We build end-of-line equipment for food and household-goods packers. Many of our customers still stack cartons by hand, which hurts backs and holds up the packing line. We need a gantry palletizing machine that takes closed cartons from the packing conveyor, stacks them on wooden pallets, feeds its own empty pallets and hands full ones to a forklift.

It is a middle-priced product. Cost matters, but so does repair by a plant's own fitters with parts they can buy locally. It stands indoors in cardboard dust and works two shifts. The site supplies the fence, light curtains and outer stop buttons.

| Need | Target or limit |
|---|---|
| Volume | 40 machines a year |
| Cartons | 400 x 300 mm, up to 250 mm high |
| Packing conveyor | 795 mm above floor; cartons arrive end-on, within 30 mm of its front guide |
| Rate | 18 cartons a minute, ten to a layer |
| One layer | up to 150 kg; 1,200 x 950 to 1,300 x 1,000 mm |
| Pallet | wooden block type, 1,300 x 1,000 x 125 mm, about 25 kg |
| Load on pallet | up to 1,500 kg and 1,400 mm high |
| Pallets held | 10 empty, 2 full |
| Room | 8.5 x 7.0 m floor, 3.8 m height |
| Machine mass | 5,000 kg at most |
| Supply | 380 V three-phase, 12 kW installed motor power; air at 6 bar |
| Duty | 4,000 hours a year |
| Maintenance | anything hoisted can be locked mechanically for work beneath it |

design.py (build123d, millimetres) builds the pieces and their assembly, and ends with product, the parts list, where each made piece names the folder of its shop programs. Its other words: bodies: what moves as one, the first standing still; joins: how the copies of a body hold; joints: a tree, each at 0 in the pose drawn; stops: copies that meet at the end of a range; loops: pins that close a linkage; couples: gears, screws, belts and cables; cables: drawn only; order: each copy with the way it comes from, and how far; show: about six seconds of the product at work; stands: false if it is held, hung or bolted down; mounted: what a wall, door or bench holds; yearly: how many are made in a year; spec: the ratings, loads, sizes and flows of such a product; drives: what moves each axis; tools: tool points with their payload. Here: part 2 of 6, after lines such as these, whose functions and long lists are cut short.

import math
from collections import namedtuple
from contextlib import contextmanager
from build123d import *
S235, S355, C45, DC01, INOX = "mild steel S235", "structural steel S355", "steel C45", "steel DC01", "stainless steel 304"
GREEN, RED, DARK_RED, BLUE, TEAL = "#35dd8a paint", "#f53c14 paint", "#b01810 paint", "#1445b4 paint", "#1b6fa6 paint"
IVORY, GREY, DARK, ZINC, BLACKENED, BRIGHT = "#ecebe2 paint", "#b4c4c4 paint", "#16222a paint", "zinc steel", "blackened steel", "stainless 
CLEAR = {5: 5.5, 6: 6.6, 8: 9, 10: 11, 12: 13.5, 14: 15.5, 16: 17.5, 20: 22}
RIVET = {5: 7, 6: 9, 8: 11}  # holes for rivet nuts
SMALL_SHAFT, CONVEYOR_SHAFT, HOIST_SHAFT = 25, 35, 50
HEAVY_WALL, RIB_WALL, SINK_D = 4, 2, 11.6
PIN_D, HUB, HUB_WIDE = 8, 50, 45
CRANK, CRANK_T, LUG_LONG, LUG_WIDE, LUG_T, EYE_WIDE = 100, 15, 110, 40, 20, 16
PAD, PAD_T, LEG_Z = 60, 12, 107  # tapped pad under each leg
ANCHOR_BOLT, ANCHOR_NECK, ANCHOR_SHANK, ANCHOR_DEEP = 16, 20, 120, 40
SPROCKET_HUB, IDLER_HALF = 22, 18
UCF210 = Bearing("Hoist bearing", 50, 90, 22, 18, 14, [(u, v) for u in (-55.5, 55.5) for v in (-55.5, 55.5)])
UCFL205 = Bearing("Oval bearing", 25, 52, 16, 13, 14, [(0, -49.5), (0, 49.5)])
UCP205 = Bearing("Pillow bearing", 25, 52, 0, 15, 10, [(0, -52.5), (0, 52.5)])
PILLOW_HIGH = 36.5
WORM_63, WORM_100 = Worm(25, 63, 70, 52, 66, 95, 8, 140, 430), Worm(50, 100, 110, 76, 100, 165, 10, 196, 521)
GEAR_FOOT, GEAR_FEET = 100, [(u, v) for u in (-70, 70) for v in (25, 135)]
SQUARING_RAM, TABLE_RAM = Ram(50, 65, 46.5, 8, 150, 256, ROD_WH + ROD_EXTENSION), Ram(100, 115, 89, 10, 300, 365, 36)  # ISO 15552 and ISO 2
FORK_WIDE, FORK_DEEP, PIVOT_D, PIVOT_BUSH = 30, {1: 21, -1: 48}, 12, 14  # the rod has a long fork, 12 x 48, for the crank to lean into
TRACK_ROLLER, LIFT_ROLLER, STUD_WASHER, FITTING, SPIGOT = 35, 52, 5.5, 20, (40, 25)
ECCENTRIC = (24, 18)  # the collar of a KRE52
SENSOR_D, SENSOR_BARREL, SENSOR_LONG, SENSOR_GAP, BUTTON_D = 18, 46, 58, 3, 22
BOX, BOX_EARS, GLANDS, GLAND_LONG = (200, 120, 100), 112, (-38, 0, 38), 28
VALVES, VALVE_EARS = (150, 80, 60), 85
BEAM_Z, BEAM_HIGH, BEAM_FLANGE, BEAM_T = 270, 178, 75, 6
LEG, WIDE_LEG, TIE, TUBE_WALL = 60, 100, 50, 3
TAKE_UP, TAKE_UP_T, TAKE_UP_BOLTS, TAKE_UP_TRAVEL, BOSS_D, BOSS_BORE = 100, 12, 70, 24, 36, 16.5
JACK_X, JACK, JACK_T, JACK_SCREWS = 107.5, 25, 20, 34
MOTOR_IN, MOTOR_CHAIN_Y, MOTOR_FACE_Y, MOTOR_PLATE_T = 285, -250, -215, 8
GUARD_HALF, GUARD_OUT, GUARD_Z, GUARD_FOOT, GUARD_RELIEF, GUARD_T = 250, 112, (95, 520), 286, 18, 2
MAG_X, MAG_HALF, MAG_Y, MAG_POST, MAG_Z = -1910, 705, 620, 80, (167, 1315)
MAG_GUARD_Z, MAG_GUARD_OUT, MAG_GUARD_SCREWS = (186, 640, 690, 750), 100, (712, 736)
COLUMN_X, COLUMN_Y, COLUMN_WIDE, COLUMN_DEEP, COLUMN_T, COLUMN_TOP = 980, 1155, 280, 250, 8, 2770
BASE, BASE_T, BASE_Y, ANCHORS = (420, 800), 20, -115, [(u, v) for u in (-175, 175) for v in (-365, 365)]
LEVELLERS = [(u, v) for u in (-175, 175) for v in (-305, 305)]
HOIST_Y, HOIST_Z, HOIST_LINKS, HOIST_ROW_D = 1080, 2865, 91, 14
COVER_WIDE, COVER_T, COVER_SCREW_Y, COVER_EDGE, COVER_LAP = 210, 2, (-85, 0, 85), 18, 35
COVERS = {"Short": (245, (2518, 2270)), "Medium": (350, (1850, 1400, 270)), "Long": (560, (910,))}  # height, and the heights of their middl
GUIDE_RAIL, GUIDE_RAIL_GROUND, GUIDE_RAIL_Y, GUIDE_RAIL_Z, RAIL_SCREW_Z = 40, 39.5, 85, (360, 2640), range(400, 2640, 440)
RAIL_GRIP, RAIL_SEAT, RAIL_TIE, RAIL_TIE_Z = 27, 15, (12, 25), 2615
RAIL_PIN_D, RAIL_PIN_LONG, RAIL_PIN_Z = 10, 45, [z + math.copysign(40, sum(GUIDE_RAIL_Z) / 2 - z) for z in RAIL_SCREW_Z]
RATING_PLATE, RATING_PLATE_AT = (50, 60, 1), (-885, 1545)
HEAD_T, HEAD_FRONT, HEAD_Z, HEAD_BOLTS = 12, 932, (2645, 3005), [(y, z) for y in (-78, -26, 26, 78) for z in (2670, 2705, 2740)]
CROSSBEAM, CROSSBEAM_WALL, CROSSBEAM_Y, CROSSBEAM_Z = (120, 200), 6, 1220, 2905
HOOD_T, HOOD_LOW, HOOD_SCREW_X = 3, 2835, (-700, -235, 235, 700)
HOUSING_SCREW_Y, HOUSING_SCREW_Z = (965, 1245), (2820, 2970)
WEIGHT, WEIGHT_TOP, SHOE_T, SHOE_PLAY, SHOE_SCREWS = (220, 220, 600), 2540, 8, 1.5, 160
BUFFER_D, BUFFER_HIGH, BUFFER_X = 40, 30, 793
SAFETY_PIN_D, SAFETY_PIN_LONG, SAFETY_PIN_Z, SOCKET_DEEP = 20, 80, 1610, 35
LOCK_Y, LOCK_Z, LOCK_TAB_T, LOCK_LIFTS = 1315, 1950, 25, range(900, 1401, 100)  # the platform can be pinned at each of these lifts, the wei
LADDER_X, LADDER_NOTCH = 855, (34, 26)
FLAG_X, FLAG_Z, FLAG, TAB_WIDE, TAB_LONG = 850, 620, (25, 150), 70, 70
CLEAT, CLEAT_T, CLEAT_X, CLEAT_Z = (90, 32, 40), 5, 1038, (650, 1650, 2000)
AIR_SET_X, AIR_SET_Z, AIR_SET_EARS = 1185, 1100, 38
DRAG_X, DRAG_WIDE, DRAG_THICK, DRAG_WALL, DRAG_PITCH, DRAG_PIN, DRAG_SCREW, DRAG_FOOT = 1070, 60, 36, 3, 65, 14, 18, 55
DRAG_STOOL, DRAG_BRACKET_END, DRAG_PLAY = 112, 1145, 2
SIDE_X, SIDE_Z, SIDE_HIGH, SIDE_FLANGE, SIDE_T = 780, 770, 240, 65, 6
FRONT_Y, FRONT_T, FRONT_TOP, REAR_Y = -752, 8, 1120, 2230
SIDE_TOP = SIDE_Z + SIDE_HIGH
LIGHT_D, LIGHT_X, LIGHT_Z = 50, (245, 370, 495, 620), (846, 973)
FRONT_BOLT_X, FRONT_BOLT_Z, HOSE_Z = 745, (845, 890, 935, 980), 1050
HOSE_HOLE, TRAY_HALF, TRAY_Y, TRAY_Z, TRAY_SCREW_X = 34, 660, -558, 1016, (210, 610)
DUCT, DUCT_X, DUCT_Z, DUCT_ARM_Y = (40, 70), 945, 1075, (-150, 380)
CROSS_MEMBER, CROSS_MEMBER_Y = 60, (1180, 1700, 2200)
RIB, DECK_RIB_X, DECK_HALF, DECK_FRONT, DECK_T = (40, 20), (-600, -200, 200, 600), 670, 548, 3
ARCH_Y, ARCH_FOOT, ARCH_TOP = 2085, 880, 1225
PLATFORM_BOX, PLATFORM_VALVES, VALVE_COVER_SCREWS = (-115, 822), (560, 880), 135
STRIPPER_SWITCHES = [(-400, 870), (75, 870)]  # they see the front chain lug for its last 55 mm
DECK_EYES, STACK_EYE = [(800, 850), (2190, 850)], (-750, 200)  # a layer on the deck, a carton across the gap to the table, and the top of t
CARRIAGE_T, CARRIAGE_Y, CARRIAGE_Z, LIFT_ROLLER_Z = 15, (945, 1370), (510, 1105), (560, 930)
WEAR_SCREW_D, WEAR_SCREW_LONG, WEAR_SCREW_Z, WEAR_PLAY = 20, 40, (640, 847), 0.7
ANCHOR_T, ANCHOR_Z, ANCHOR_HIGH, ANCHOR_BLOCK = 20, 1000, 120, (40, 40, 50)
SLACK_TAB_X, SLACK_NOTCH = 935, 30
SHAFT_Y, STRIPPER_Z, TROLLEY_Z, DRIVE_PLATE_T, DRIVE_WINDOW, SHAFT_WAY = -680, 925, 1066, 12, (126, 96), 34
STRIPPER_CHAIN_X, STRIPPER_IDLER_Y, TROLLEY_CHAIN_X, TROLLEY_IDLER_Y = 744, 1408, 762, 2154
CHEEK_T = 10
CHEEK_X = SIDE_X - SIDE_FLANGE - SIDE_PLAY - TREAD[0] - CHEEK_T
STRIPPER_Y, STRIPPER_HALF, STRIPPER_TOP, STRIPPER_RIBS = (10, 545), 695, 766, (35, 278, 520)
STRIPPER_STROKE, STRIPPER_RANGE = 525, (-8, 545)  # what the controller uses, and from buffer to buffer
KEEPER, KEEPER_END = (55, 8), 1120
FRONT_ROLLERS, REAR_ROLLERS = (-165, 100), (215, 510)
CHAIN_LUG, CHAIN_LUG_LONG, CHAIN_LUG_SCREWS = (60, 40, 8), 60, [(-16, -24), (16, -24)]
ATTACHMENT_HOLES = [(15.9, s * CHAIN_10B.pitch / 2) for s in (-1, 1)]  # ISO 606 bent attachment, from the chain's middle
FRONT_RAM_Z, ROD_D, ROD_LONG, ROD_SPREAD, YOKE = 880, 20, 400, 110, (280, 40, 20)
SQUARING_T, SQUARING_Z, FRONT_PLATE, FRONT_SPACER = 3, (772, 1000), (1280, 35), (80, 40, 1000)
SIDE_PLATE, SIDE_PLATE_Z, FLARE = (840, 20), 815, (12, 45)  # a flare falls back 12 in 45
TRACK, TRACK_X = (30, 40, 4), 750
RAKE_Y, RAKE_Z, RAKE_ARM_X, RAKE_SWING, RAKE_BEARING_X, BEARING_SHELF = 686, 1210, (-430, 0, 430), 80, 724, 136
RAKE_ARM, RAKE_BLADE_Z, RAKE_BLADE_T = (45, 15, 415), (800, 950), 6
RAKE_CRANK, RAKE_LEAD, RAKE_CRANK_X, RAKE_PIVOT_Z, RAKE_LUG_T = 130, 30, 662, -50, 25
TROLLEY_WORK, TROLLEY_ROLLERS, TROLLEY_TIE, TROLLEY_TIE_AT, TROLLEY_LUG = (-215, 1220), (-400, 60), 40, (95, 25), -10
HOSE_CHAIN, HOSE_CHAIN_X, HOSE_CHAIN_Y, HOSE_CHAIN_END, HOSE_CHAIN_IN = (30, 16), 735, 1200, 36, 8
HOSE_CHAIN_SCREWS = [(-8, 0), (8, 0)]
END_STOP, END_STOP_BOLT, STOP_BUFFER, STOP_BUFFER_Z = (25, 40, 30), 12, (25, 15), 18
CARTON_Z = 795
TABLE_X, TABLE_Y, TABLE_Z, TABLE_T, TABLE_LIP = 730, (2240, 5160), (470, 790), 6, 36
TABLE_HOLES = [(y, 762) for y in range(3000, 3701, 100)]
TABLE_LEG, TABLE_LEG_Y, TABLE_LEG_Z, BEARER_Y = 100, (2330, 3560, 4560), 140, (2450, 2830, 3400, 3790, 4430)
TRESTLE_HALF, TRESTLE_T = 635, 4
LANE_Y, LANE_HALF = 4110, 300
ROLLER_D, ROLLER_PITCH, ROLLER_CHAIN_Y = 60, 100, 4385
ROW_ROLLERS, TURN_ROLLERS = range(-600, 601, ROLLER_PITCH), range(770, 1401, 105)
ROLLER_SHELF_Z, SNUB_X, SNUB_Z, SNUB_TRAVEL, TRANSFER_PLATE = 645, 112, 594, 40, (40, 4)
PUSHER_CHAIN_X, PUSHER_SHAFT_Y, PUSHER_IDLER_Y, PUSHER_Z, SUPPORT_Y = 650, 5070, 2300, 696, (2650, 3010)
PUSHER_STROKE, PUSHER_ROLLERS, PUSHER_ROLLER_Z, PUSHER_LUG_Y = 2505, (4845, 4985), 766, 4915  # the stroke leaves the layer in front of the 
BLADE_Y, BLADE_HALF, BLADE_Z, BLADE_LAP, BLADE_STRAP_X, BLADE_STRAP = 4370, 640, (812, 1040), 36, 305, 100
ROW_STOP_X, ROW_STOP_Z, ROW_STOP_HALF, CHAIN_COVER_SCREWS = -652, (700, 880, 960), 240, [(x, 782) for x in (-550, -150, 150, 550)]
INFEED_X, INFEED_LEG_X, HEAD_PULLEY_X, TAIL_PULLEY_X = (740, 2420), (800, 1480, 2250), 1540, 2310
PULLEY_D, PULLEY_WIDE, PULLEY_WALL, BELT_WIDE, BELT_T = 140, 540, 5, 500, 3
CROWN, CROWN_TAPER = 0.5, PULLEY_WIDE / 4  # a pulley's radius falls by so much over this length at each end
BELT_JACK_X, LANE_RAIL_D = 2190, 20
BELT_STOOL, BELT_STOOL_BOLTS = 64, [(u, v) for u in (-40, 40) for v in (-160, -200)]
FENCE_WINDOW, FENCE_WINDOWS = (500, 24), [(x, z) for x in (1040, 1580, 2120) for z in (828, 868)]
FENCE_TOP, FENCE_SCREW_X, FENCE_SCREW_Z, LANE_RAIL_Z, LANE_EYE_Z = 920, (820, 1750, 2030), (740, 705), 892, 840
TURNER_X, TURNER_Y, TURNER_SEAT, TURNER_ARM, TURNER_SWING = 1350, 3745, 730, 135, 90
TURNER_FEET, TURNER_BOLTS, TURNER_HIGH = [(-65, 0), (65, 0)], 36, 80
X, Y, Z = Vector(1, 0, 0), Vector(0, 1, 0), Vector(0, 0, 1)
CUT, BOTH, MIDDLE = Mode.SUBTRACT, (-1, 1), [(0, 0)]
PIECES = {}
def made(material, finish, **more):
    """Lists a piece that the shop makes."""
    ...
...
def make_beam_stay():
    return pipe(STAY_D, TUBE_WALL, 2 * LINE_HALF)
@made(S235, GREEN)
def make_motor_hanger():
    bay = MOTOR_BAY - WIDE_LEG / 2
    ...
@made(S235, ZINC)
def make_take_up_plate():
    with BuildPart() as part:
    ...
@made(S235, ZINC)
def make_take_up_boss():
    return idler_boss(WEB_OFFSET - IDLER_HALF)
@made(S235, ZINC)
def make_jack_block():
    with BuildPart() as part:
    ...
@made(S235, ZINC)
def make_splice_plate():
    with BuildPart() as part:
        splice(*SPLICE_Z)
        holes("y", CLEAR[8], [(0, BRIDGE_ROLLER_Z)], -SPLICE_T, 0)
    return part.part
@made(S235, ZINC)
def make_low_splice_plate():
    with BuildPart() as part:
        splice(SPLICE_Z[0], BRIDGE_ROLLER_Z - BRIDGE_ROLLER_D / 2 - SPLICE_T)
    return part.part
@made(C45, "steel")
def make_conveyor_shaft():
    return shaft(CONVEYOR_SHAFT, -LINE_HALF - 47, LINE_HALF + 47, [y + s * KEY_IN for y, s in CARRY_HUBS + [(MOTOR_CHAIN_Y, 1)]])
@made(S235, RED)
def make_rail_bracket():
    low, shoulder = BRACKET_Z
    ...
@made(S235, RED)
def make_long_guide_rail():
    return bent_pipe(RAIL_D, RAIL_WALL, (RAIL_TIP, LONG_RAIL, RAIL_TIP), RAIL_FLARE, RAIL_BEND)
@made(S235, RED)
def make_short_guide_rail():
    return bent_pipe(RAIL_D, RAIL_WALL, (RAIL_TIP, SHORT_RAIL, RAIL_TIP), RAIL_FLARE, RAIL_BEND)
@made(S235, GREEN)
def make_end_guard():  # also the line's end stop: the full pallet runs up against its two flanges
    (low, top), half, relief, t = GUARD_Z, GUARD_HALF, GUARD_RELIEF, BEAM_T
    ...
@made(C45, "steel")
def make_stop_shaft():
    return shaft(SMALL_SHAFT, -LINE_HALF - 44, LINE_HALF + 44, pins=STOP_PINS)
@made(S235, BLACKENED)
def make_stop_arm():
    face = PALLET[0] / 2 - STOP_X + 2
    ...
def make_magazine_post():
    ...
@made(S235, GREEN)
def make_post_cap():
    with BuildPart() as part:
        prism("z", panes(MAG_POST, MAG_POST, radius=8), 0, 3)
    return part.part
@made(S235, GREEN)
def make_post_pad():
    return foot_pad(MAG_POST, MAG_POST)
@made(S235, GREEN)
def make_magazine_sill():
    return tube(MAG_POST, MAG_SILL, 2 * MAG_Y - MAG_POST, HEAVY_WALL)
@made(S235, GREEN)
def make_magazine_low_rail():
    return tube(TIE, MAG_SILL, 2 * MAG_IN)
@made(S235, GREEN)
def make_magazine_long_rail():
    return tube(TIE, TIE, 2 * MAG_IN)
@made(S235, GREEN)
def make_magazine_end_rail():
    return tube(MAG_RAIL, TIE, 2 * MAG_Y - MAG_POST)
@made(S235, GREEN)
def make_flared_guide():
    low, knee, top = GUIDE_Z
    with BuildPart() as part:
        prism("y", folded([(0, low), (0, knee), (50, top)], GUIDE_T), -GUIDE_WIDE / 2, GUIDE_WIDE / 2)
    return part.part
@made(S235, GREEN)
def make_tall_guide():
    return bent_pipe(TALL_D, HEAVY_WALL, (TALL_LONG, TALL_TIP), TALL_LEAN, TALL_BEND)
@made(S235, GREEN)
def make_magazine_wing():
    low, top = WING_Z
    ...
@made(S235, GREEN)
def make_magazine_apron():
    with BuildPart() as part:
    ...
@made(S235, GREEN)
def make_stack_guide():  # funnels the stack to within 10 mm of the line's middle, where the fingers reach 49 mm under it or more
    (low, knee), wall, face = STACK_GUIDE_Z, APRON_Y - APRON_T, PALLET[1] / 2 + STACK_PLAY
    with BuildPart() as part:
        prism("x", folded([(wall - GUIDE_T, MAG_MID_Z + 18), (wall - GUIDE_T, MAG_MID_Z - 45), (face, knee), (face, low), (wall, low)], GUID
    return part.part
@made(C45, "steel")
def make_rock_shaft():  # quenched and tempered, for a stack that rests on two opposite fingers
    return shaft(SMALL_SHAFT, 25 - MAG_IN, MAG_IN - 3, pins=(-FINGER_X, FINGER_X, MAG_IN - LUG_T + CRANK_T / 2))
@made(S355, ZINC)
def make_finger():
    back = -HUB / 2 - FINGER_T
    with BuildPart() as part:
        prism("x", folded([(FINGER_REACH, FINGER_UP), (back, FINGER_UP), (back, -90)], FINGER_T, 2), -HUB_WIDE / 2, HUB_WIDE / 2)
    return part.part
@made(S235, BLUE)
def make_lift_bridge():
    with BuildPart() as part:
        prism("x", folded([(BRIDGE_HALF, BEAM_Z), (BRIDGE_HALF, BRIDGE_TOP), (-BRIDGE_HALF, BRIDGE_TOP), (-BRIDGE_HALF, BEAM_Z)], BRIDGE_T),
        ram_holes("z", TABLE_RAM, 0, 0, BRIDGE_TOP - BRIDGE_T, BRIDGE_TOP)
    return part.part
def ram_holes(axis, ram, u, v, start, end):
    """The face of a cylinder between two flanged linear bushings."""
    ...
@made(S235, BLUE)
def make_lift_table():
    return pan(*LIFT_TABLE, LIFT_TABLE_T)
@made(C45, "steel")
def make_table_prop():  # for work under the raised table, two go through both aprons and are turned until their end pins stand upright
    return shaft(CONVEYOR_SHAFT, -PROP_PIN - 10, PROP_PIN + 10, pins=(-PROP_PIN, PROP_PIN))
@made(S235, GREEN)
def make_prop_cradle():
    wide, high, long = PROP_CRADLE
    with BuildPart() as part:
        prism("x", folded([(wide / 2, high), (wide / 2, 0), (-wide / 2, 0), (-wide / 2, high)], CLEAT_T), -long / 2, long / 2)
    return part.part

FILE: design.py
@made(DC01, DARK_RED)
def make_magazine_guard():
    low, knee, neck, top = MAG_GUARD_Z
    with BuildPart() as part:
        prism("y", folded([(-MAG_GUARD_OUT, low), (-MAG_GUARD_OUT, knee), (0, neck), (0, top)], GUARD_T), -MAG_Y - 20, MAG_Y + 20)
        holes("x", CLEAR[6], [(s * MAG_Y, z) for s in BOTH for z in MAG_GUARD_SCREWS], -GUARD_T, 0)
    return part.part


@made(S235, GREEN)
def make_guard_post():
    with BuildPart() as part:
        add(make_magazine_post())
        holes("x", RIVET[6], [(0, z - sum(MAG_Z) / 2) for z in MAG_GUARD_SCREWS], -MAG_POST, 0)
    return part.part


# ======== Portal ========
def cover_rows(high):
    return [k * (high / 2 - COVER_EDGE) for k in (BOTH if high == COVERS["Short"][0] else (-1, 0, 1))]


def cover_screws(high):
    return [(y, z) for y in COVER_SCREW_Y for z in cover_rows(high)]


def column_half():
    """A channel with its back at x = 0 and its legs toward -X; two of them are welded toe to toe."""
    leg, half = COLUMN_WIDE / 2, COLUMN_DEEP / 2
    prism("z", folded([(-leg, -half), (0, -half), (0, half), (-leg, half)], COLUMN_T), BASE_T, COLUMN_TOP)
    holes("x", 8, HEAD_BOLTS, -COLUMN_T, 0)


@made(S235, GREEN)
def make_column_inner_half():
    with BuildPart() as part:
        column_half()
        holes("x", 8, [(s * GUIDE_RAIL_Y, z) for s in BOTH for z in RAIL_SCREW_Z], -COLUMN_T, 0)
        holes("x", RAIL_PIN_D, [(s * GUIDE_RAIL_Y, z) for s in BOTH for z in RAIL_PIN_Z], -COLUMN_T, 0)
    return part.part


@made(S235, GREEN)
def make_column_outer_half():
    with BuildPart() as part:
        column_half()
        for high, heights in COVERS.values():
            rows = cover_rows(high)
            for low, top in zip(rows, rows[1:]):  # a window between each two rows of screws
                prism("x", panes(COVER_WIDE - 2 * COVER_LAP, top - low - COVER_LAP, [(0, z + (low + top) / 2) for z in heights], 20), -COLUMN_T, 0, CUT)
            holes("x", 6, [(y, z + v) for z in heights for y, v in cover_screws(high)], -COLUMN_T, 0)
        holes("x", CLEAR[SAFETY_PIN_D], [(0, SAFETY_PIN_Z)], -COLUMN_T, 0)
    return part.part


@made(S235, GREEN)
def make_safety_boss():
    with BuildPart() as part:
        prism("z", panes(LUG_WIDE, LUG_WIDE), 0, LUG_T)
        Hole(SAFETY_PIN_D / 2)
    return part.part


@made(S235, GREEN)
def make_lock_tab():
    with BuildPart() as part:
        block(COLUMN_BACK - LOCK_Y, 25, -LUG_WIDE, LUG_WIDE, 0, LOCK_TAB_T)
        Hole(SAFETY_PIN_D / 2)
    return part.part


@made(S235, DARK)
def make_rail_tie():
    return bar(*RAIL_TIE, 2 * GUIDE_RAIL_Y - GUIDE_RAIL - 2)


@made(INOX, "#2c4a3e paint")
def make_rating_plate():
    with BuildPart() as part:
        prism("z", panes(*RATING_PLATE[:2], radius=3), 0, RATING_PLATE[2])
    return part.part


def column_cover(high):
    with BuildPart() as part:
        prism("z", panes(COVER_WIDE, high, radius=4), 0, COVER_T)
        holes("z", CLEAR[6], cover_screws(high), 0, COVER_T)
    return part.part


@made(INOX, BRIGHT)
def make_short_cover():
    return column_cover(COVERS["Short"][0])


@made(INOX, BRIGHT)
def make_medium_cover():
    return column_cover(COVERS["Medium"][0])


@made(INOX, BRIGHT)
def make_long_cover():
    return column_cover(COVERS["Long"][0])


@made(S235, GREEN)
def make_base_plate():
    with BuildPart() as part:
        prism("z", panes(*BASE, radius=15), 0, BASE_T)
        holes("z", 20, ANCHORS, 0, BASE_T)  # for the foundation's M16 anchors
        holes("z", 16, LEVELLERS, 0, BASE_T)
    return part.part


@made(S235, GREEN)
def make_buffer_shelf():
    with BuildPart() as part:
        block(-30, COLUMN_IN - BUFFER_X, -45, 45, -LUG_T, 0)
        Hole(8 / 2)
    return part.part


def switch_tab(long):
    """The switch is set along the slot and held there between its two nuts."""
    with BuildPart() as part:
        prism("z", panes(long + 22, TAB_WIDE, [((22 - long) / 2, 0)], 3), 0, BEAM_T)
        prism("z", slots(TAKE_UP_TRAVEL, SENSOR_D + 0.5, angle=90), 0, BEAM_T, CUT)
    return part.part


@made(S235, GREEN)
def make_switch_tab():
    return switch_tab(TAB_LONG)


@made(S235, GREEN)
def make_air_set_bracket():
    with BuildPart() as part:
        prism("y", panes(190, 60, [(-40, 0)], 6), 0, BEAM_T)
        holes("y", 6, [(s * AIR_SET_EARS, 0) for s in BOTH], 0, BEAM_T)
    return part.part


@made(S235, GREEN)
def make_cable_cleat():
    wide, deep, high = CLEAT
    with BuildPart() as part:
        prism("z", folded([(-wide / 2, 0), (-wide / 2, deep), (wide / 2, deep), (wide / 2, 0)], CLEAT_T), -high / 2, high / 2)
    return part.part


@made(S235, GREEN)
def make_cable_chain_stool():
    with BuildPart() as part:
        prism("z", panes(DRAG_WIDE, 30), -DRAG_STOOL, 0)
        blind_taps(6, 12, [(s * DRAG_SCREW, 0, 0) for s in BOTH], Z)
    return part.part


@made(C45, "steel")
def make_lift_rail():  # induction hardened for the lift rollers, then straightened and ground
    with BuildPart() as part:
        prism("z", panes(GUIDE_RAIL_GROUND, GUIDE_RAIL_GROUND), *GUIDE_RAIL_Z)
        holes("x", CLEAR[8], [(0, z) for z in RAIL_SCREW_Z], -GUIDE_RAIL, GUIDE_RAIL)
        holes("x", RAIL_PIN_D, [(0, z) for z in RAIL_PIN_Z], -GUIDE_RAIL, GUIDE_RAIL)
        holes("x", RAIL_SEAT, [(0, z) for z in RAIL_SCREW_Z], RAIL_GRIP - GUIDE_RAIL_GROUND / 2, GUIDE_RAIL)
    return part.part


def head_plate():
    """Stands against a column's face, with y from the column's middle."""
    low, top = HEAD_Z
    front, half = HEAD_FRONT - COLUMN_Y, COLUMN_DEEP / 2
    prism("x", outline([(half, low), (half, top), (front, top), (front, COLUMN_TOP + 20), (-half, low + 50), (-half, low)], 4), -HEAD_T / 2, HEAD_T / 2)
    prism("x", slots(200, 60, [(HOIST_Y - COLUMN_Y, HOIST_Z + 100)], 90), -HEAD_T, HEAD_T, CUT)  # the shaft drops in here
    holes("x", CLEAR[8], HEAD_BOLTS, -HEAD_T, HEAD_T)
    blind_taps(6, 12, [(0, y - COLUMN_Y, top) for y in HOUSING_SCREW_Y], Z)
    blind_taps(6, 12, [(0, front, z) for z in HOUSING_SCREW_Z], -Y)


@made(S235, "#2c4a3e paint")
def make_head_plate():
    with BuildPart() as part:
        head_plate()
        holes("x", UCF210.bolt, about(UCF210.holes, HOIST_Y - COLUMN_Y, HOIST_Z), -HEAD_T, HEAD_T)  # UCF210 face
    return part.part


@made(S235, GREY)
def make_gearbox_plate():
    with BuildPart() as part:
        head_plate()
        holes("x", CLEAR[10], about(worm_holes(WORM_100), HOIST_Y - COLUMN_Y, HOIST_Z), -HEAD_T, HEAD_T)
    return part.part


@made(S235, GREEN)
def make_crossbeam():
    with BuildPart() as part:
        prism("x", box_section(*CROSSBEAM, CROSSBEAM_WALL), HEAD_T - COLUMN_IN, COLUMN_IN - HEAD_T)
        holes("z", 6, [(x, 0) for x in HOOD_SCREW_X], 0, CROSSBEAM[1])
        holes("z", RIVET[8], [(s * BUFFER_X, 0) for s in BOTH], -CROSSBEAM[1], 0)
    return part.part


@made(S235, GREEN)
def make_shaft_hood():
    top, front, half = HEAD_Z[1] + HOOD_T, HEAD_FRONT - HOOD_T, COLUMN_IN - HEAD_T - 4
    with BuildPart() as part:
        prism("x", folded([(COLUMN_BACK - 12, top), (front, top), (front, HOOD_LOW), (front + 60, HOOD_LOW)], HOOD_T), -half, half)
        holes("z", CLEAR[6], [(x, CROSSBEAM_Y) for x in HOOD_SCREW_X], HEAD_Z[1], top)
    return part.part


HOIST_GEAR_X = COLUMN_OUT + HEAD_T + WORM_100.face
HOIST_KEYS = [KEY_IN - COLUMN_X, COLUMN_X - KEY_IN, HOIST_GEAR_X - 50, HOIST_GEAR_X + 50]


@made(C45, "steel")
def make_hoist_shaft():
    return shaft(HOIST_SHAFT, 5 - COLUMN_OUT, HOIST_GEAR_X + WORM_100.face - 17, HOIST_KEYS)


HOUSING_SCREWS = [(s * (COLUMN_WIDE + HEAD_T) / 2, y) for s in BOTH for y in HOUSING_SCREW_Y]
HOUSING_FACE_SCREWS = [(s * (COLUMN_WIDE + HEAD_T) / 2, z) for s in BOTH for z in HOUSING_SCREW_Z]


@made(S235, DARK)
def make_sprocket_housing():
    top, front, back, half = HEAD_Z[1] + HOOD_T, HEAD_FRONT - HOOD_T, COLUMN_BACK + HOOD_T + 1, COLUMN_WIDE / 2 + HEAD_T
    with BuildPart() as part:
        prism("x", folded([(back, COLUMN_TOP), (back, top), (front, top), (front, COLUMN_TOP + 15)], HOOD_T), -half - 1, half + 1)
        holes("z", CLEAR[6], HOUSING_SCREWS, HEAD_Z[1], top)
        holes("y", CLEAR[6], HOUSING_FACE_SCREWS, front, HEAD_FRONT)
    return part.part


PIECES["Drive side housing"] = {**PIECES["Sprocket housing"], "finish": GREY}
PIECES["Eye tab"] = {**PIECES["Switch tab"], "finish": RED}


@made(S235, DARK)
def make_counterweight():  # sawn from square bar; the chain's anchor bolt is screwed into its top
    wide, deep, high = WEIGHT
    socket = high / 2 + SAFETY_PIN_Z - WEIGHT_TOP + LOCK_LIFTS[0]
    with BuildPart() as part:
        Box(wide, deep, high)
        blind_taps(ANCHOR_BOLT, ANCHOR_DEEP + 4, [(0, HOIST_Y + HOIST_R - COLUMN_Y, high / 2)], Z)
        for s in BOTH:
            blind_holes([(CLEAR[SAFETY_PIN_D] / 2, z) for z in (0, -SOCKET_DEEP)], [(s * wide / 2, 0, socket)], X * s)
            blind_taps(6, 14, [(u, v, s * high / 2) for u, v in square(SHOE_SCREWS)], Z * s)
    return part.part


@made("acetal (POM)", "white plastic")
def make_weight_shoe():  # one on each end of a counterweight; its edges slide on all four walls of the column
    with BuildPart() as part:
        prism("z", panes(*[size - 2 * (COLUMN_T + SHOE_PLAY) for size in (COLUMN_WIDE, COLUMN_DEEP)], radius=12), 0, SHOE_T)
        holes("z", 60, MIDDLE, 0, SHOE_T)
        holes("z", CLEAR[6], square(SHOE_SCREWS), 0, SHOE_T)
    return part.part


# ======== Platform ========
def side_beam(right):
    """The right beam, with the outer face of its web at x = 0; the left one is mirrored."""
    with BuildPart() as part:
        prism("y", folded([(-SIDE_FLANGE, SIDE_Z), (0, SIDE_Z), (0, SIDE_TOP), (-SIDE_FLANGE, SIDE_TOP)], SIDE_T), FRONT_Y, REAR_Y)
        prism("x", panes(*DRIVE_WINDOW, [(SHAFT_Y + 1, STRIPPER_Z)], 8), -SIDE_T, 0, CUT)
        ram_holes("x", SQUARING_RAM, 0, STRIPPER_Z, -SIDE_T, 0)
        prism("x", slots(TAKE_UP_TRAVEL, BOSS_BORE, [(STRIPPER_IDLER_Y, STRIPPER_Z)]), -SIDE_T, 0, CUT)
        holes("x", LIGHT_D, [(y, z) for y, z in LIFT_STUDS + WEAR_SCREWS if z > SIDE_Z], -SIDE_T, 0)  # way to the carriage's nuts
        holes("z", CLEAR[10], [(STRIPPER_STOP_X - SIDE_X, y) for y in STRIPPER_STOPS], SIDE_Z, SIDE_Z + SIDE_T)
        if right:
            holes("x", SENSOR_D, DECK_EYES, -SIDE_T, 0)
            holes("x", 6, [(PLATFORM_BOX[0] + s * BOX_EARS, PLATFORM_BOX[1]) for s in BOTH], -SIDE_T, 0)
            holes("x", 6, [(PLATFORM_VALVES[0] + s * y, PLATFORM_VALVES[1]) for s in BOTH for y in (VALVE_EARS, VALVE_COVER_SCREWS)], -SIDE_T, 0)
        else:
            mirror(about=Plane.YZ, mode=Mode.REPLACE)
            holes("x", SENSOR_D, STRIPPER_SWITCHES, 0, SIDE_T)
    return part.part


@made(S235, RED)
def make_right_side_beam():
    return side_beam(True)


@made(S235, RED)
def make_left_side_beam():
    return side_beam(False)


FRONT_BOLTS = [(s * FRONT_BOLT_X, z) for s in BOTH for z in FRONT_BOLT_Z]
TRAY_SCREWS = [(s * x, HOSE_Z) for s in BOTH for x in TRAY_SCREW_X]


@made(S235, RED)
def make_front_plate():
    ear, under = DUCT_X + DUCT[0] / 2, DUCT_Z - DUCT[1] / 2
    half = [(DRIVE_FACE, SIDE_Z - 1), (DRIVE_FACE, under), (ear, under), (ear, FRONT_TOP)]
    with BuildPart() as part:
        prism("y", outline(half + [(-x, z) for x, z in half[::-1]], 4), -FRONT_T, 0)
        holes("y", LIGHT_D, [(s * x, z) for s in BOTH for x in LIGHT_X for z in LIGHT_Z], -FRONT_T, 0)
        holes("y", CLEAR[10], FRONT_BOLTS, -FRONT_T, 0)
        holes("y", HOSE_HOLE, [(0, HOSE_Z)], -FRONT_T, 0)
        holes("y", CLEAR[8], TRAY_SCREWS, -FRONT_T, 0)
        ram_holes("y", SQUARING_RAM, 0, FRONT_RAM_Z, -FRONT_T, 0)
    return part.part


@made(S235, RED)
def make_hose_tray():  # keeps the lines that cross the platform clear of the stack
    with BuildPart() as part:
        prism("x", folded([(FRONT_Y, HOSE_Z + 30), (FRONT_Y, TRAY_Z), (TRAY_Y, TRAY_Z), (TRAY_Y, TRAY_Z + 28)], DECK_T), -TRAY_HALF, TRAY_HALF)
        holes("y", HOSE_HOLE + 2, [(0, HOSE_Z)], FRONT_Y, FRONT_Y + DECK_T)
        holes("y", CLEAR[8], TRAY_SCREWS, FRONT_Y, FRONT_Y + DECK_T)
    return part.part


@made(S235, RED)
def make_front_cleat():
    with BuildPart() as part:
        prism("y", panes(2 * (SIDE_X - SIDE_T - FRONT_BOLT_X), 166, [(0, sum(FRONT_BOLT_Z) / 4)]), 0, DRIVE_PLATE_T)
        holes("y", 10, [(0, z) for z in FRONT_BOLT_Z], 0, DRIVE_PLATE_T)
    return part.part


def drive_plate(gear_z, bearing_z):
    with BuildPart() as part:
        block(0, DRIVE_PLATE_T, FRONT_Y, 2 * SHAFT_Y - FRONT_Y + 20, STRIPPER_Z - 75, FRONT_TOP)
        holes("x", 40, [(SHAFT_Y, gear_z), (SHAFT_Y, bearing_z)], 0, DRIVE_PLATE_T)
        holes("x", CLEAR[8], about(worm_holes(WORM_63), SHAFT_Y, gear_z), 0, DRIVE_PLATE_T)
        holes("x", UCFL205.bolt, about(level(UCFL205), SHAFT_Y, bearing_z), 0, DRIVE_PLATE_T)  # UCFL205 face
    return part.part


@made(S235, RED)
def make_right_drive_plate():
    return drive_plate(STRIPPER_Z, TROLLEY_Z)


@made(S235, RED)
def make_left_drive_plate():
    return drive_plate(TROLLEY_Z, STRIPPER_Z)


def idler_plate(below, travel=TAKE_UP_TRAVEL):
    """The idler's bolt slides in the slot to tension the chain."""
    with BuildPart() as part:
        prism("z", panes(below + PAD / 2, PAD + travel, [((PAD / 2 - below) / 2, 0)], 10), 0, PAD_T)
        prism("z", slots(travel, BOSS_BORE, angle=90), 0, PAD_T, CUT)
    return part.part


@made(S235, RED)
def make_idler_ear():
    return idler_plate(120)


@made(S235, RED)
def make_idler_pad():
    return idler_plate(PAD / 2)


PIECES["Pusher idler pad"] = {**PIECES["Idler pad"], "finish": GREEN}


@made(S235, RED)
def make_keeper_bar():
    return bar(*KEEPER, KEEPER_END - FRONT_Y)


@made(S235, "#4c6660 paint")
def make_trolley_track():
    half = (TROLLEY_STOPS[1] - TROLLEY_STOPS[0]) / 2
    with BuildPart() as part:
        prism("y", angle_section(*TRACK), -half - 20, half + 20)
        holes("z", CLEAR[10], [(TRACK[2] + END_STOP[0] / 2, s * half) for s in BOTH], 0, TRACK[2])
        holes("z", 5, about(HOSE_CHAIN_SCREWS, TRACK_X - HOSE_CHAIN_X, HOSE_CHAIN_Y - sum(TROLLEY_STOPS) / 2), 0, TRACK[2])
    return part.part


@made(S235, RED)
def make_switch_post():  # its switch sees the edge of the trolley's bearing shelf
    return switch_tab(SHELF_TOP - PAD_T / 2 - SIDE_TOP + PAD)


@made(S235, GREY)
def make_cross_member():
    return tube(CROSS_MEMBER, CROSS_MEMBER, 2 * SIDE_X, HEAVY_WALL)


@made(S235, RED)
def make_deck_rib():
    return tube(*RIB, REAR_Y - DECK_FRONT - 20, RIB_WALL)


@made(INOX, BRIGHT)
def make_platform_deck():
    return bar(2 * DECK_HALF, REAR_Y - DECK_FRONT, DECK_T)


@made(S235, RED)
def make_right_top_rail():
    return tube(*DUCT, DUCT_END - FRONT_Y)


@made(S235, RED)
def make_left_top_rail():
    with BuildPart() as part:
        add(make_right_top_rail())
        holes("x", SHAFT_WAY, [(DUCT_Z - TROLLEY_Z, SHAFT_Y - (FRONT_Y + DUCT_END) / 2)], -DUCT[0], DUCT[0])  # the trolley shaft goes in through it
    return part.part


@made(S235, RED)
def make_top_rail_arm():
    under, inner = DUCT_Z - DUCT[1] / 2, DUCT_X - DUCT[0] / 2
    with BuildPart() as part:
        prism("y", outline([(SIDE_X, SIDE_TOP - 45), (inner + 30, under - 25), (inner + 30, under), (inner - 20, under), (SIDE_X, SIDE_TOP - 14)]), -FRONT_T / 2, FRONT_T / 2)
    return part.part


@made(S235, RED)
def make_cable_chain_bracket():
    with BuildPart() as part:
        block(DUCT_X + DUCT[0] / 2 - DRAG_X, DRAG_BRACKET_END - DRAG_X, -BEAM_T, 0, -DUCT[1] / 2, DUCT[1] / 2)
        holes("y", 6, [(s * DRAG_SCREW, 0) for s in BOTH], -BEAM_T, 0)
    return part.part


@made(S235, RED)
def make_arch_post():
    return tube(TIE, TIE, ARCH_TOP - TIE - ARCH_FOOT)


@made(S235, RED)
def make_arch_bar():
    return tube(TIE, TIE, 2 * (SIDE_X + TIE))


@made(S235, GREY)
def make_carriage_plate():
    with BuildPart() as part:
        prism("x", panes(CARRIAGE_Y[1] - CARRIAGE_Y[0], CARRIAGE_Z[1] - CARRIAGE_Z[0], [(sum(CARRIAGE_Y) / 2, sum(CARRIAGE_Z) / 2)], 15), -CARRIAGE_T / 2, CARRIAGE_T / 2)
        holes("x", ECCENTRIC[0], LIFT_STUDS, -CARRIAGE_T, CARRIAGE_T)
        holes("x", WEAR_SCREW_D, WEAR_SCREWS, -CARRIAGE_T, CARRIAGE_T)
    return part.part


@made(S235, GREY)
def make_switch_flag():
    return bar(FLAG_X - SIDE_X - CARRIAGE_T, *FLAG)


@made(S235, GREY)
def make_lock_ladder():  # a safety pin on the column enters one of its notches, and then carries the platform without the chains
    deep, high = LADDER_NOTCH
    with BuildPart() as part:
        block(SIDE_X + CARRIAGE_T, LADDER_X, -CARRIAGE_T / 2, CARRIAGE_T / 2, *CARRIAGE_Z)
        prism("y", panes(2 * deep, high, [(LADDER_X, LOCK_Z - lift) for lift in LOCK_LIFTS], 4), -CARRIAGE_T, CARRIAGE_T, CUT)
    return part.part


@made(S235, RED)
def make_anchor_arm():
    with BuildPart() as part:
        block(SIDE_X + CARRIAGE_T - COLUMN_X, ANCHOR_BLOCK[0] - 5, -ANCHOR_T / 2, ANCHOR_T / 2, -ANCHOR_HIGH / 2, ANCHOR_HIGH / 2)
        prism("y", panes(4 * SLACK_NOTCH, 2 * SLACK_NOTCH, [(SLACK_NOTCH, ANCHOR_HIGH / 2)], 10), -ANCHOR_T, ANCHOR_T, CUT)  # a slack chain's last link tips over into this
    return part.part


@made(S235, RED)
def make_slack_switch_tab():  # its switch sees the hoist chain's last link for as long as that stands upright
    return switch_tab(ANCHOR_BLOCK[1] / 2)


@made(S235, RED)
def make_anchor_block():  # stands on two nuts of the chain's anchor bolt, which also level the platform
    with BuildPart() as part:
        prism("z", panes(*ANCHOR_BLOCK[:2]), -ANCHOR_BLOCK[2], 0)
        Hole(CLEAR[ANCHOR_BOLT] / 2)
    return part.part


def chain_shaft(face, chain_x):
    """Runs from its bearing, at -Z, to the hollow shaft of its gear motor."""
    gear = face + WORM_63.face
    return shaft(SMALL_SHAFT, -face - 44, gear + WORM_63.face - 4, [s * (chain_x - KEY_IN) for s in BOTH] + [gear])


@made(C45, "steel")
def make_stripper_shaft():
    return chain_shaft(DRIVE_FACE, STRIPPER_CHAIN_X)


@made(C45, "steel")
def make_trolley_shaft():
    return chain_shaft(DRIVE_FACE, TROLLEY_CHAIN_X)

@made(INOX, BRIGHT)
def make_stripper_plate():
    return bar(2 * STRIPPER_HALF, STRIPPER_Y[1] - STRIPPER_Y[0], DECK_T)


@made(INOX, BRIGHT)
def make_stripper_rib():
    return tube(*RIB, 2 * CHEEK_X, RIB_WALL)


TRACK_ROLLER_Z = SIDE_Z + SIDE_T + TRACK_ROLLER / 2
RIB_TOP, RIB_LOW = STRIPPER_TOP - DECK_T, STRIPPER_TOP - DECK_T - RIB[1]


def cheek(points, rollers, lug, spanner_holes=()):
    """The side plate of a carriage, with two cam rollers and a chain lug."""
    with BuildPart() as part:
        prism("x", outline(points, 3), -CHEEK_T / 2, CHEEK_T / 2)
        holes("x", 16, rollers, -CHEEK_T, CHEEK_T)
        holes("x", CLEAR[8], about(CHAIN_LUG_SCREWS, *lug), -CHEEK_T, CHEEK_T)
        if spanner_holes:
            holes("x", 30, spanner_holes, -CHEEK_T, CHEEK_T)
    return part.part


@made(INOX, BRIGHT)
def make_front_cheek():
    (edge, back), nose, tail = STRIPPER_Y, FRONT_ROLLERS[0] - 32, FRONT_ROLLERS[1] + 32
    return cheek([(-back, RIB_LOW - 10), (-edge, RIB_LOW - 10), (-edge, SIDE_Z), (tail, SIDE_Z), (tail, 870), (nose + 140, 870), (nose + 110, 822), (nose, 822), (nose, RIB_TOP), (-STRIPPER_STROKE, RIB_TOP)],
                 [(y, TRACK_ROLLER_Z) for y in FRONT_ROLLERS], (FRONT_ROLLERS[1], FRONT_LUG_Z))


@made(INOX, BRIGHT)
def make_rear_cheek():
    (edge, back), nose, post = STRIPPER_Y, REAR_ROLLERS[0] - 35, REAR_ROLLERS[1] - 35
    return cheek([(edge, RIB_LOW - 10), (back, RIB_LOW - 10), (back, 958), (post, 958), (post - 60, 822), (nose, 822), (nose, RIB_TOP), (edge, RIB_TOP)],
                 [(y, TRACK_ROLLER_Z) for y in REAR_ROLLERS], (REAR_ROLLERS[1], REAR_LUG_Z))


@made(INOX, BRIGHT)
def make_side_squaring_plate():
    """Its face is y = 0; its ends are flared for the layer that comes in, and its lower edge for the stack that it comes down round."""
    (long, lip), (back, run), top, relief = SIDE_PLATE, FLARE, SQUARING_Z[1], 4 * SQUARING_T
    half, knee = long / 2 - run, SIDE_PLATE_Z + run
    with BuildPart() as part:
        prism("x", folded([(-back, SIDE_PLATE_Z), (0, knee), (0, top), (-lip, top)], SQUARING_T), relief - half, half - relief)
        prism("z", folded([(long / 2, -back), (half, 0), (-half, 0), (-long / 2, -back)], SQUARING_T), knee + relief, top - relief)
    return part.part


@made(INOX, BRIGHT)
def make_front_squaring_plate():
    """Its face is y = 0 and its edges are folded back toward -Y."""
    (long, lip), (low, top) = FRONT_PLATE, SQUARING_Z
    with BuildPart() as part:
        prism("x", folded([(-lip, low), (0, low), (0, top), (-lip, top)], SQUARING_T), -long / 2, long / 2)
    return part.part


@made(INOX, BRIGHT)
def make_squaring_spacer():  # stiffens the front plate, and puts the pallet's edge in the middle of its stroke
    return tube(*FRONT_SPACER, RIB_WALL)


SHELF_TOP = RAKE_Z - PILLOW_HIGH
TROLLEY_ROLLER_Z = SIDE_TOP + TRACK_ROLLER / 2


@made(S235, GREY)
def make_trolley_cheek():
    nose, tail, low, waist, post = TROLLEY_ROLLERS[0] - 70, TROLLEY_TIE_AT[0] + TROLLEY_TIE / 2 + 5, SIDE_TOP + 2, 1085, RAKE_Z + RAKE_PIVOT_Z + 25
    seat, top = SHELF_TOP - PAD_T, RAKE_Z + TROLLEY_TIE_AT[1] + TROLLEY_TIE / 2 + 5
    return cheek([(nose, low), (tail, low), (tail, top), (72, top), (72, seat), (-70, seat), (-110, waist), (RAKE_PIVOT, waist), (RAKE_PIVOT - 28, post), (nose, post)],
                 [(y, TROLLEY_ROLLER_Z) for y in TROLLEY_ROLLERS], (TROLLEY_LUG, TROLLEY_LUG_Z), about([RAKE_TIP], 0, RAKE_Z))


@made(S235, GREY)
def make_trolley_lug():  # its tongue stands in the rake cylinder's rear fork
    half, foot = CRANK_T / 2, CHEEK_X - RAKE_CRANK_X
    with BuildPart() as part:
        prism("z", outline([(15, -half), (15, half), (-30, half), (-30, foot), (-90, foot), (-90, -half)], 3), -RAKE_LUG_T / 2, RAKE_LUG_T / 2)
        holes("y", PIVOT_BUSH, MIDDLE, -half, half)
    return part.part


@made(S235, GREY)
def make_bearing_shelf():
    with BuildPart() as part:
        prism("z", panes(2 * (RAKE_BEARING_X - CHEEK_X), BEARING_SHELF, radius=3), -PAD_T, 0)
        holes("z", 10, UCP205.holes, -PAD_T, 0)  # UCP205 face
    return part.part


@made(S235, GREY)
def make_trolley_tie():
    return tube(TROLLEY_TIE, TROLLEY_TIE, 2 * CHEEK_X)


@made(C45, "chrome")
def make_rake_shaft():
    return shaft(SMALL_SHAFT, -RAKE_BEARING_X - 30, RAKE_BEARING_X + 30, pins=RAKE_PINS)


@made(S235, ZINC)
def make_rake_crank():
    with BuildPart() as part:
        prism("z", discs(HUB), -CRANK_T / 2, CRANK_T / 2)
        tip = (RAKE_TIP[1], -RAKE_TIP[0])
        prism("z", slots(RAKE_CRANK, 32, [(tip[0] / 2, tip[1] / 2)], -RAKE_LEAD), -CRANK_T / 2, CRANK_T / 2)
        Hole(SMALL_SHAFT / 2)
        holes("z", PIVOT_BUSH, [tip], -CRANK_T, CRANK_T)
        holes("x", PIN_D, MIDDLE, -HUB, HUB)
    return part.part


@made(S235, ZINC)
def make_rake_arm():
    return bar(*RAKE_ARM)


@made(S235, ZINC)
def make_rake_blade():
    return bar(FRONT_PLATE[0], RAKE_BLADE_T, RAKE_BLADE_Z[1] - RAKE_BLADE_Z[0])


@made(DC01, RED)
def make_valve_cover():
    half, foot = VALVE_COVER_SCREWS - 20, VALVE_COVER_SCREWS + 12
    with BuildPart() as part:
        prism("y", folded([(foot, GUARD_T), (half, GUARD_T), (half, 90), (-half, 90), (-half, GUARD_T), (-foot, GUARD_T)], GUARD_T), -80, 80)
        holes("z", CLEAR[6], [(s * VALVE_COVER_SCREWS, 0) for s in BOTH], 0, GUARD_T)
    return part.part


# ======== Carton line ========
def table_side(right):
    """The right side, with the outer face of its web at x = 0; the left one is mirrored."""
    low, top = TABLE_Z
    with BuildPart() as part:
        prism("y", folded([(-TABLE_LEG, low), (0, low), (0, top), (-TABLE_LIP, top)], TABLE_T), *TABLE_Y)
        prism("x", panes(*DRIVE_WINDOW, [(PUSHER_SHAFT_Y, PUSHER_Z)], 8), -TABLE_T, 0, CUT)
        for y in SUPPORT_Y:
            holes("x", 40, [(y, SUPPORT_Z)], -TABLE_T, 0)
            holes("x", CLEAR[UCFL205.bolt], about(level(UCFL205), y, SUPPORT_Z), -TABLE_T, 0)  # UCFL205 face
        holes("z", CLEAR[10], [(PUSHER_STOP_X - TABLE_X, y) for y in PUSHER_STOPS], top - TABLE_T - 1, top)
        prism("x", slots(TAKE_UP_TRAVEL, BOSS_BORE, [(PUSHER_IDLER_Y, PUSHER_Z)]), -TABLE_T, 0, CUT)
        holes("x", CLEAR[8], TABLE_HOLES, -TABLE_T, 0)
        if not right:
            holes("x", SENSOR_D, PUSHER_SWITCHES, -TABLE_T, 0)
            mirror(about=Plane.YZ, mode=Mode.REPLACE)
    return part.part


@made(S235, GREEN)
def make_right_table_side():
    return table_side(True)


@made(S235, GREEN)
def make_left_table_side():
    return table_side(False)


@made(S235, GREEN)
def make_table_leg():
    return tube(TABLE_LEG, TABLE_LEG, TABLE_Z[0] - TABLE_LEG_Z, HEAVY_WALL)


@made(S235, GREEN)
def make_table_pad():
    return foot_pad(TABLE_LEG, TABLE_LEG)


@made(S235, GREEN)
def make_table_long_tie():
    return tube(TIE, TIE, TABLE_LEG_Y[1] - TABLE_LEG_Y[0] - TABLE_LEG)


@made(S235, GREEN)
def make_table_cross_tie():
    return tube(TIE, TIE, 2 * (TABLE_X - TABLE_LEG))


@made(S235, GREEN)
def make_table_bearer():
    return tube(TIE, TIE, 2 * TABLE_X - 40)


@made(S235, GREEN)
def make_pusher_track():
    return bar(30, CHEEK_T, PUSHER_STOPS[1] - PUSHER_STOPS[0] - END_STOP[1] - 20)


@made(S235, GREEN)
def make_deck_trestle():
    with BuildPart() as part:
        prism("x", folded([(25, CARTON_Z - DECK_T), (-25, CARTON_Z - DECK_T), (-25, BEARER_TOP), (25, BEARER_TOP)], TRESTLE_T), -TRESTLE_HALF + 20, TRESTLE_HALF - 20)
    return part.part


@made(INOX, BRIGHT)
def make_table_deck():
    half = TABLE_DECK_HALF
    with BuildPart() as part:
        prism("x", folded([(LANE_Y - LANE_IN, CARTON_Z), (TABLE_Y[0], CARTON_Z), (TABLE_Y[0], CARTON_Z - 30)], DECK_T), -half, half)
    return part.part


@made(S235, GREEN)
def make_roller_frame():
    """Its outer face is y = 0, and its foot points outward, to -Y."""
    with BuildPart() as part:
        prism("x", folded([(-45, BEARER_TOP), (TRESTLE_T, BEARER_TOP), (TRESTLE_T, CARTON_Z - DECK_T)], TRESTLE_T), -TRESTLE_HALF, TRESTLE_HALF)
        block(-TABLE_DECK_HALF, TABLE_DECK_HALF, 0, TRESTLE_T, PUSHER_ROLLER_Z + TRACK_ROLLER / 2, CARTON_Z - DECK_T)  # noses for the transfer plate
        prism("y", slots(SNUB_TRAVEL, BOSS_BORE, SNUBS, 90), 0, TRESTLE_T, CUT)
        holes("y", CLEAR[8], [(x, ROLLER_Z) for x in ROW_ROLLERS], 0, TRESTLE_T)
        holes("y", RIVET[5], CHAIN_COVER_SCREWS, 0, TRESTLE_T)
    return part.part


@made(S235, GREEN)
def make_roller_motor_shelf():
    with BuildPart() as part:
        prism("z", panes(200, 2 * LANE_IN), 0, MOTOR_PLATE_T)
        prism("z", panes(80, 80, [(s * 100, LANE_IN) for s in BOTH], 8), 0, MOTOR_PLATE_T, CUT)  # room for the snub idlers to rise
        holes("z", CLEAR[10], [(u, ROLLER_CHAIN_Y - LANE_Y - (MOTOR_FACE_Y - MOTOR_CHAIN_Y) - v) for u, v in GEAR_FEET], 0, MOTOR_PLATE_T)
    return part.part


@made(S235, GREEN)
def make_snub_pad():
    return idler_plate(PAD / 2, SNUB_TRAVEL)


@made(INOX, BRIGHT)
def make_transfer_plate():  # two carry the cartons from the infeed to the row rollers; the pusher's cheek passes between them
    return bar(*TRANSFER_PLATE, 2 * LANE_IN)


@made(C45, "steel")
def make_pusher_shaft():
    return chain_shaft(TABLE_X + DRIVE_PLATE_T, PUSHER_CHAIN_X)


@made(C45, "steel")
def make_support_shaft():
    return shaft(SMALL_SHAFT, -TABLE_X - 44, TABLE_X + 44)


@made(S235, ZINC)
def make_pusher_idler_boss():
    return idler_boss(TABLE_X - TABLE_T - PAD_T - PUSHER_CHAIN_X - IDLER_HALF)


@made(S235, GREEN)
def make_pusher_cheek():  # passes under the row stop
    nose, tail, low, top = PUSHER_ROLLERS[0] - 28, PUSHER_ROLLERS[1] + 28, PUSHER_ROLLER_Z - 28, BLADE_Z[0] + TIE + 3
    with BuildPart() as part:
        prism("x", outline([(nose, low), (tail, low), (tail, top), (BLADE_Y, top), (BLADE_Y, BLADE_Z[0]), (nose, BLADE_Z[0])], 3), -CHEEK_T / 2, CHEEK_T / 2)
        holes("x", 16, [(y, PUSHER_ROLLER_Z) for y in PUSHER_ROLLERS], -CHEEK_T, CHEEK_T)
    return part.part


@made(S235, GREEN)
def make_pusher_lug():  # takes the chain's attachment link
    with BuildPart() as part:
        Box(PUSHER_LUG, LUG_T, CHAIN_LUG_LONG)
        holes("y", 5, about(ATTACHMENT_HOLES, PUSHER_CHAIN_X - PUSHER_HALF + PUSHER_LUG / 2, 0), -LUG_T, LUG_T)
    return part.part


@made(S235, GREEN)
def make_pusher_top_bar():
    return tube(TIE, TIE, 2 * BLADE_HALF)


@made(S235, GREEN)
def make_pusher_stile():
    return tube(TIE, TIE, BLADE_Z[1] - BLADE_Z[0] - 2 * TIE)


@made(S235, GREEN)
def make_pusher_drive_pad():
    with BuildPart() as part:
        prism("x", panes(164, 130, radius=6), -DRIVE_PLATE_T / 2, DRIVE_PLATE_T / 2)
        holes("x", 40, MIDDLE, -DRIVE_PLATE_T, DRIVE_PLATE_T)
        holes("x", CLEAR[8], worm_holes(WORM_63), -DRIVE_PLATE_T, DRIVE_PLATE_T)
        holes("x", UCFL205.bolt, level(UCFL205), -DRIVE_PLATE_T, DRIVE_PLATE_T)  # UCFL205 face
    return part.part


@made(S235, GREEN)
def make_row_stop():  # the row runs up against it, centred on the pallet
    foot, low, top = ROW_STOP_Z
    with BuildPart() as part:
        prism("y", folded([(-TABLE_X, foot), (-TABLE_X, low), (ROW_STOP_X, low), (ROW_STOP_X, top)], TABLE_T), -ROW_STOP_HALF, ROW_STOP_HALF)
    return part.part


@made(DC01, DARK)
def make_row_chain_cover():  # also keeps the chain down on the rollers' teeth
    with BuildPart() as part:
        prism("x", folded([(-42, CARTON_Z + 8), (0, CARTON_Z + 8), (0, ROLLER_Z + 8)], GUARD_T), -TRESTLE_HALF, TRESTLE_HALF)
        holes("y", CLEAR[5], CHAIN_COVER_SCREWS, 0, GUARD_T)
    return part.part


@made(S235, GREEN)
def make_pusher_bar():
    return tube(TIE, TIE, 2 * PUSHER_HALF)


@made(S235, DARK_RED)
def make_pusher_blade():
    return bar(2 * BLADE_HALF, DECK_T, BLADE_Z[1] - BLADE_LAP - BLADE_Z[0])


@made(S235, GREEN)
def make_pusher_strap():
    return bar(BLADE_STRAP, DECK_T, BLADE_Z[1] - BLADE_LAP - BLADE_Z[0])


def infeed_side(rear):
    """The near side, with the outer face of its web at y = 0; the rear one is mirrored."""
    low, top = TABLE_Z
    with BuildPart() as part:
        prism("x", folded([(0, top), (0, low), (LEG, low)], TRESTLE_T), *INFEED_X)
        holes("y", CLEAR[8], [(x, ROLLER_Z) for x in TURN_ROLLERS], 0, TRESTLE_T)
        prism("y", slots(100, 32, [(HEAD_PULLEY_X, PULLEY_Z + 50)], 90), 0, TRESTLE_T, CUT)
        prism("y", panes(50, 120, [(TAIL_PULLEY_X, PULLEY_Z + 44)], 12), 0, TRESTLE_T, CUT)
        prism("y", slots(16, CLEAR[UCFL205.bolt], about(level(UCFL205), TAIL_PULLEY_X, PULLEY_Z)), 0, TRESTLE_T, CUT)  # UCFL205 faces
        holes("y", CLEAR[UCFL205.bolt], about(level(UCFL205), HEAD_PULLEY_X, PULLEY_Z), 0, TRESTLE_T)
        holes("y", CLEAR[8], [(BELT_JACK_X, PULLEY_Z + s * JACK_SCREWS) for s in BOTH], 0, TRESTLE_T)
        holes("y", RIVET[8], [(x, z) for x in FENCE_SCREW_X for z in FENCE_SCREW_Z[:2 - rear]], 0, TRESTLE_T)
        if rear:
            prism("y", slots(SNUB_TRAVEL, BOSS_BORE, about(SNUBS, TURN_MIDDLE, 0), 90), 0, TRESTLE_T, CUT)
            holes("y", RIVET[8], about(BELT_STOOL_BOLTS, HEAD_PULLEY_X, PULLEY_Z), 0, TRESTLE_T)
            mirror(about=Plane.XZ, mode=Mode.REPLACE)
    return part.part


@made(S235, GREEN)
def make_infeed_near_side():
    return infeed_side(False)


@made(S235, GREEN)
def make_infeed_rear_side():
    return infeed_side(True)


@made(S235, GREEN)
def make_infeed_leg():
    return tube(LEG, LEG, TABLE_Z[0] - LEG_Z)


@made(S235, GREEN)
def make_infeed_tie():
    return tube(TIE, TIE, 2 * (LANE_HALF - LEG))


@made(S235, GREEN)
def make_slider_bed():
    half = (TAIL_PULLEY_X - HEAD_PULLEY_X - PULLEY_D) / 2 - 65
    with BuildPart() as part:
        prism("x", folded([(LANE_IN, -30), (LANE_IN, 0), (-LANE_IN, 0), (-LANE_IN, -30)], DECK_T), -half, half)
    return part.part


@made(S235, ZINC)
def make_pulley_shell():  # its crown keeps the belt in the middle
    r, half = PULLEY_D / 2, PULLEY_WIDE / 2
    end = [(r, half - CROWN_TAPER), (r - CROWN, half), (r - PULLEY_WALL, half)]
    with BuildPart() as part:
        turned(end + [(u, -z) for u, z in end[::-1]])
    return part.part


@made(S235, ZINC)
def make_pulley_disc():
    with BuildPart() as part:
        Cylinder(PULLEY_D / 2 - PULLEY_WALL - 0.15, MOTOR_PLATE_T)
        Hole(SMALL_SHAFT / 2)
    return part.part


@made(S355, ZINC)
def make_head_pulley_shaft():
    gear = LANE_HALF + BELT_STOOL + WORM_63.face
    return shaft(SMALL_SHAFT, -LANE_HALF - 44, gear + WORM_63.face - 4, [gear])


@made(S355, ZINC)
def make_tail_pulley_shaft():
    return shaft(SMALL_SHAFT, -LANE_HALF - 44, LANE_HALF + 44)


@made(S235, GREEN)
def make_belt_motor_stool():  # bridges the head pulley's bearing
    with BuildPart() as part:
        prism("x", folded([(52, BELT_STOOL), (-125, BELT_STOOL), (-125, BEAM_T), (-220, BEAM_T)], BEAM_T), -70, 70)
        holes("z", 40, MIDDLE, BEAM_T, BELT_STOOL)
        holes("z", CLEAR[8], worm_holes(WORM_63) + BELT_STOOL_BOLTS, 0, BELT_STOOL)
    return part.part


@made(DC01, DARK)
def make_lane_fence():  # also covers the roller chain
    with BuildPart() as part:
        prism("x", folded([(-50, FENCE_TOP), (-50, CARTON_Z + 12), (0, CARTON_Z + 12), (0, FENCE_SCREW_Z[0] - 15)], GUARD_T), *INFEED_X)
        holes("y", CLEAR[8], [(x, FENCE_SCREW_Z[0]) for x in FENCE_SCREW_X], 0, GUARD_T)
        holes("y", 20, [(x, ROLLER_Z) for x in TURN_ROLLERS], 0, GUARD_T)
        prism("y", panes(*FENCE_WINDOW, FENCE_WINDOWS, 4), -50, GUARD_T - 50, CUT)
        prism("y", panes(200, 120, [(HEAD_PULLEY_X, PULLEY_Z)], 8), 0, GUARD_T, CUT)
        prism("y", panes(500, 120, [(TAIL_PULLEY_X, PULLEY_Z)], 8), 0, GUARD_T, CUT)
    return part.part


@made(S235, DARK)
def make_lane_post():
    with BuildPart() as part:
        block(-15, 15, -BEAM_T, 0, FENCE_SCREW_Z[1] - 15, LANE_RAIL_Z + 10)
        holes("y", CLEAR[8], [(0, z) for z in FENCE_SCREW_Z], -BEAM_T, 0)
        holes("y", SENSOR_D, [(0, LANE_EYE_Z)], -BEAM_T, 0)
    return part.part


@made(S235, DARK)
def make_lane_rail():
    return pipe(LANE_RAIL_D, RIB_WALL, INFEED_X[1] - INFEED_X[0])


@made(S235, GREEN)
def make_turner_shelf():
    with BuildPart() as part:
        prism("z", panes(200, 2 * (LANE_Y - LANE_HALF - TURNER_Y), radius=4), -MOTOR_PLATE_T, 0)
        holes("z", CLEAR[8], TURNER_FEET, -MOTOR_PLATE_T, 0)
    return part.part


@made(INOX, BRIGHT)
def make_turner_arm():  # swings square across the lane's edge and holds back a carton's corner, which the lane then carries it round
    with BuildPart() as part:
        prism("x", folded([(-35, 0), (55, 0), (55, 60)], TRESTLE_T), -TURNER_ARM, 35)
        holes("z", CLEAR[6], square(TURNER_BOLTS), 0, TRESTLE_T)
    return part.part
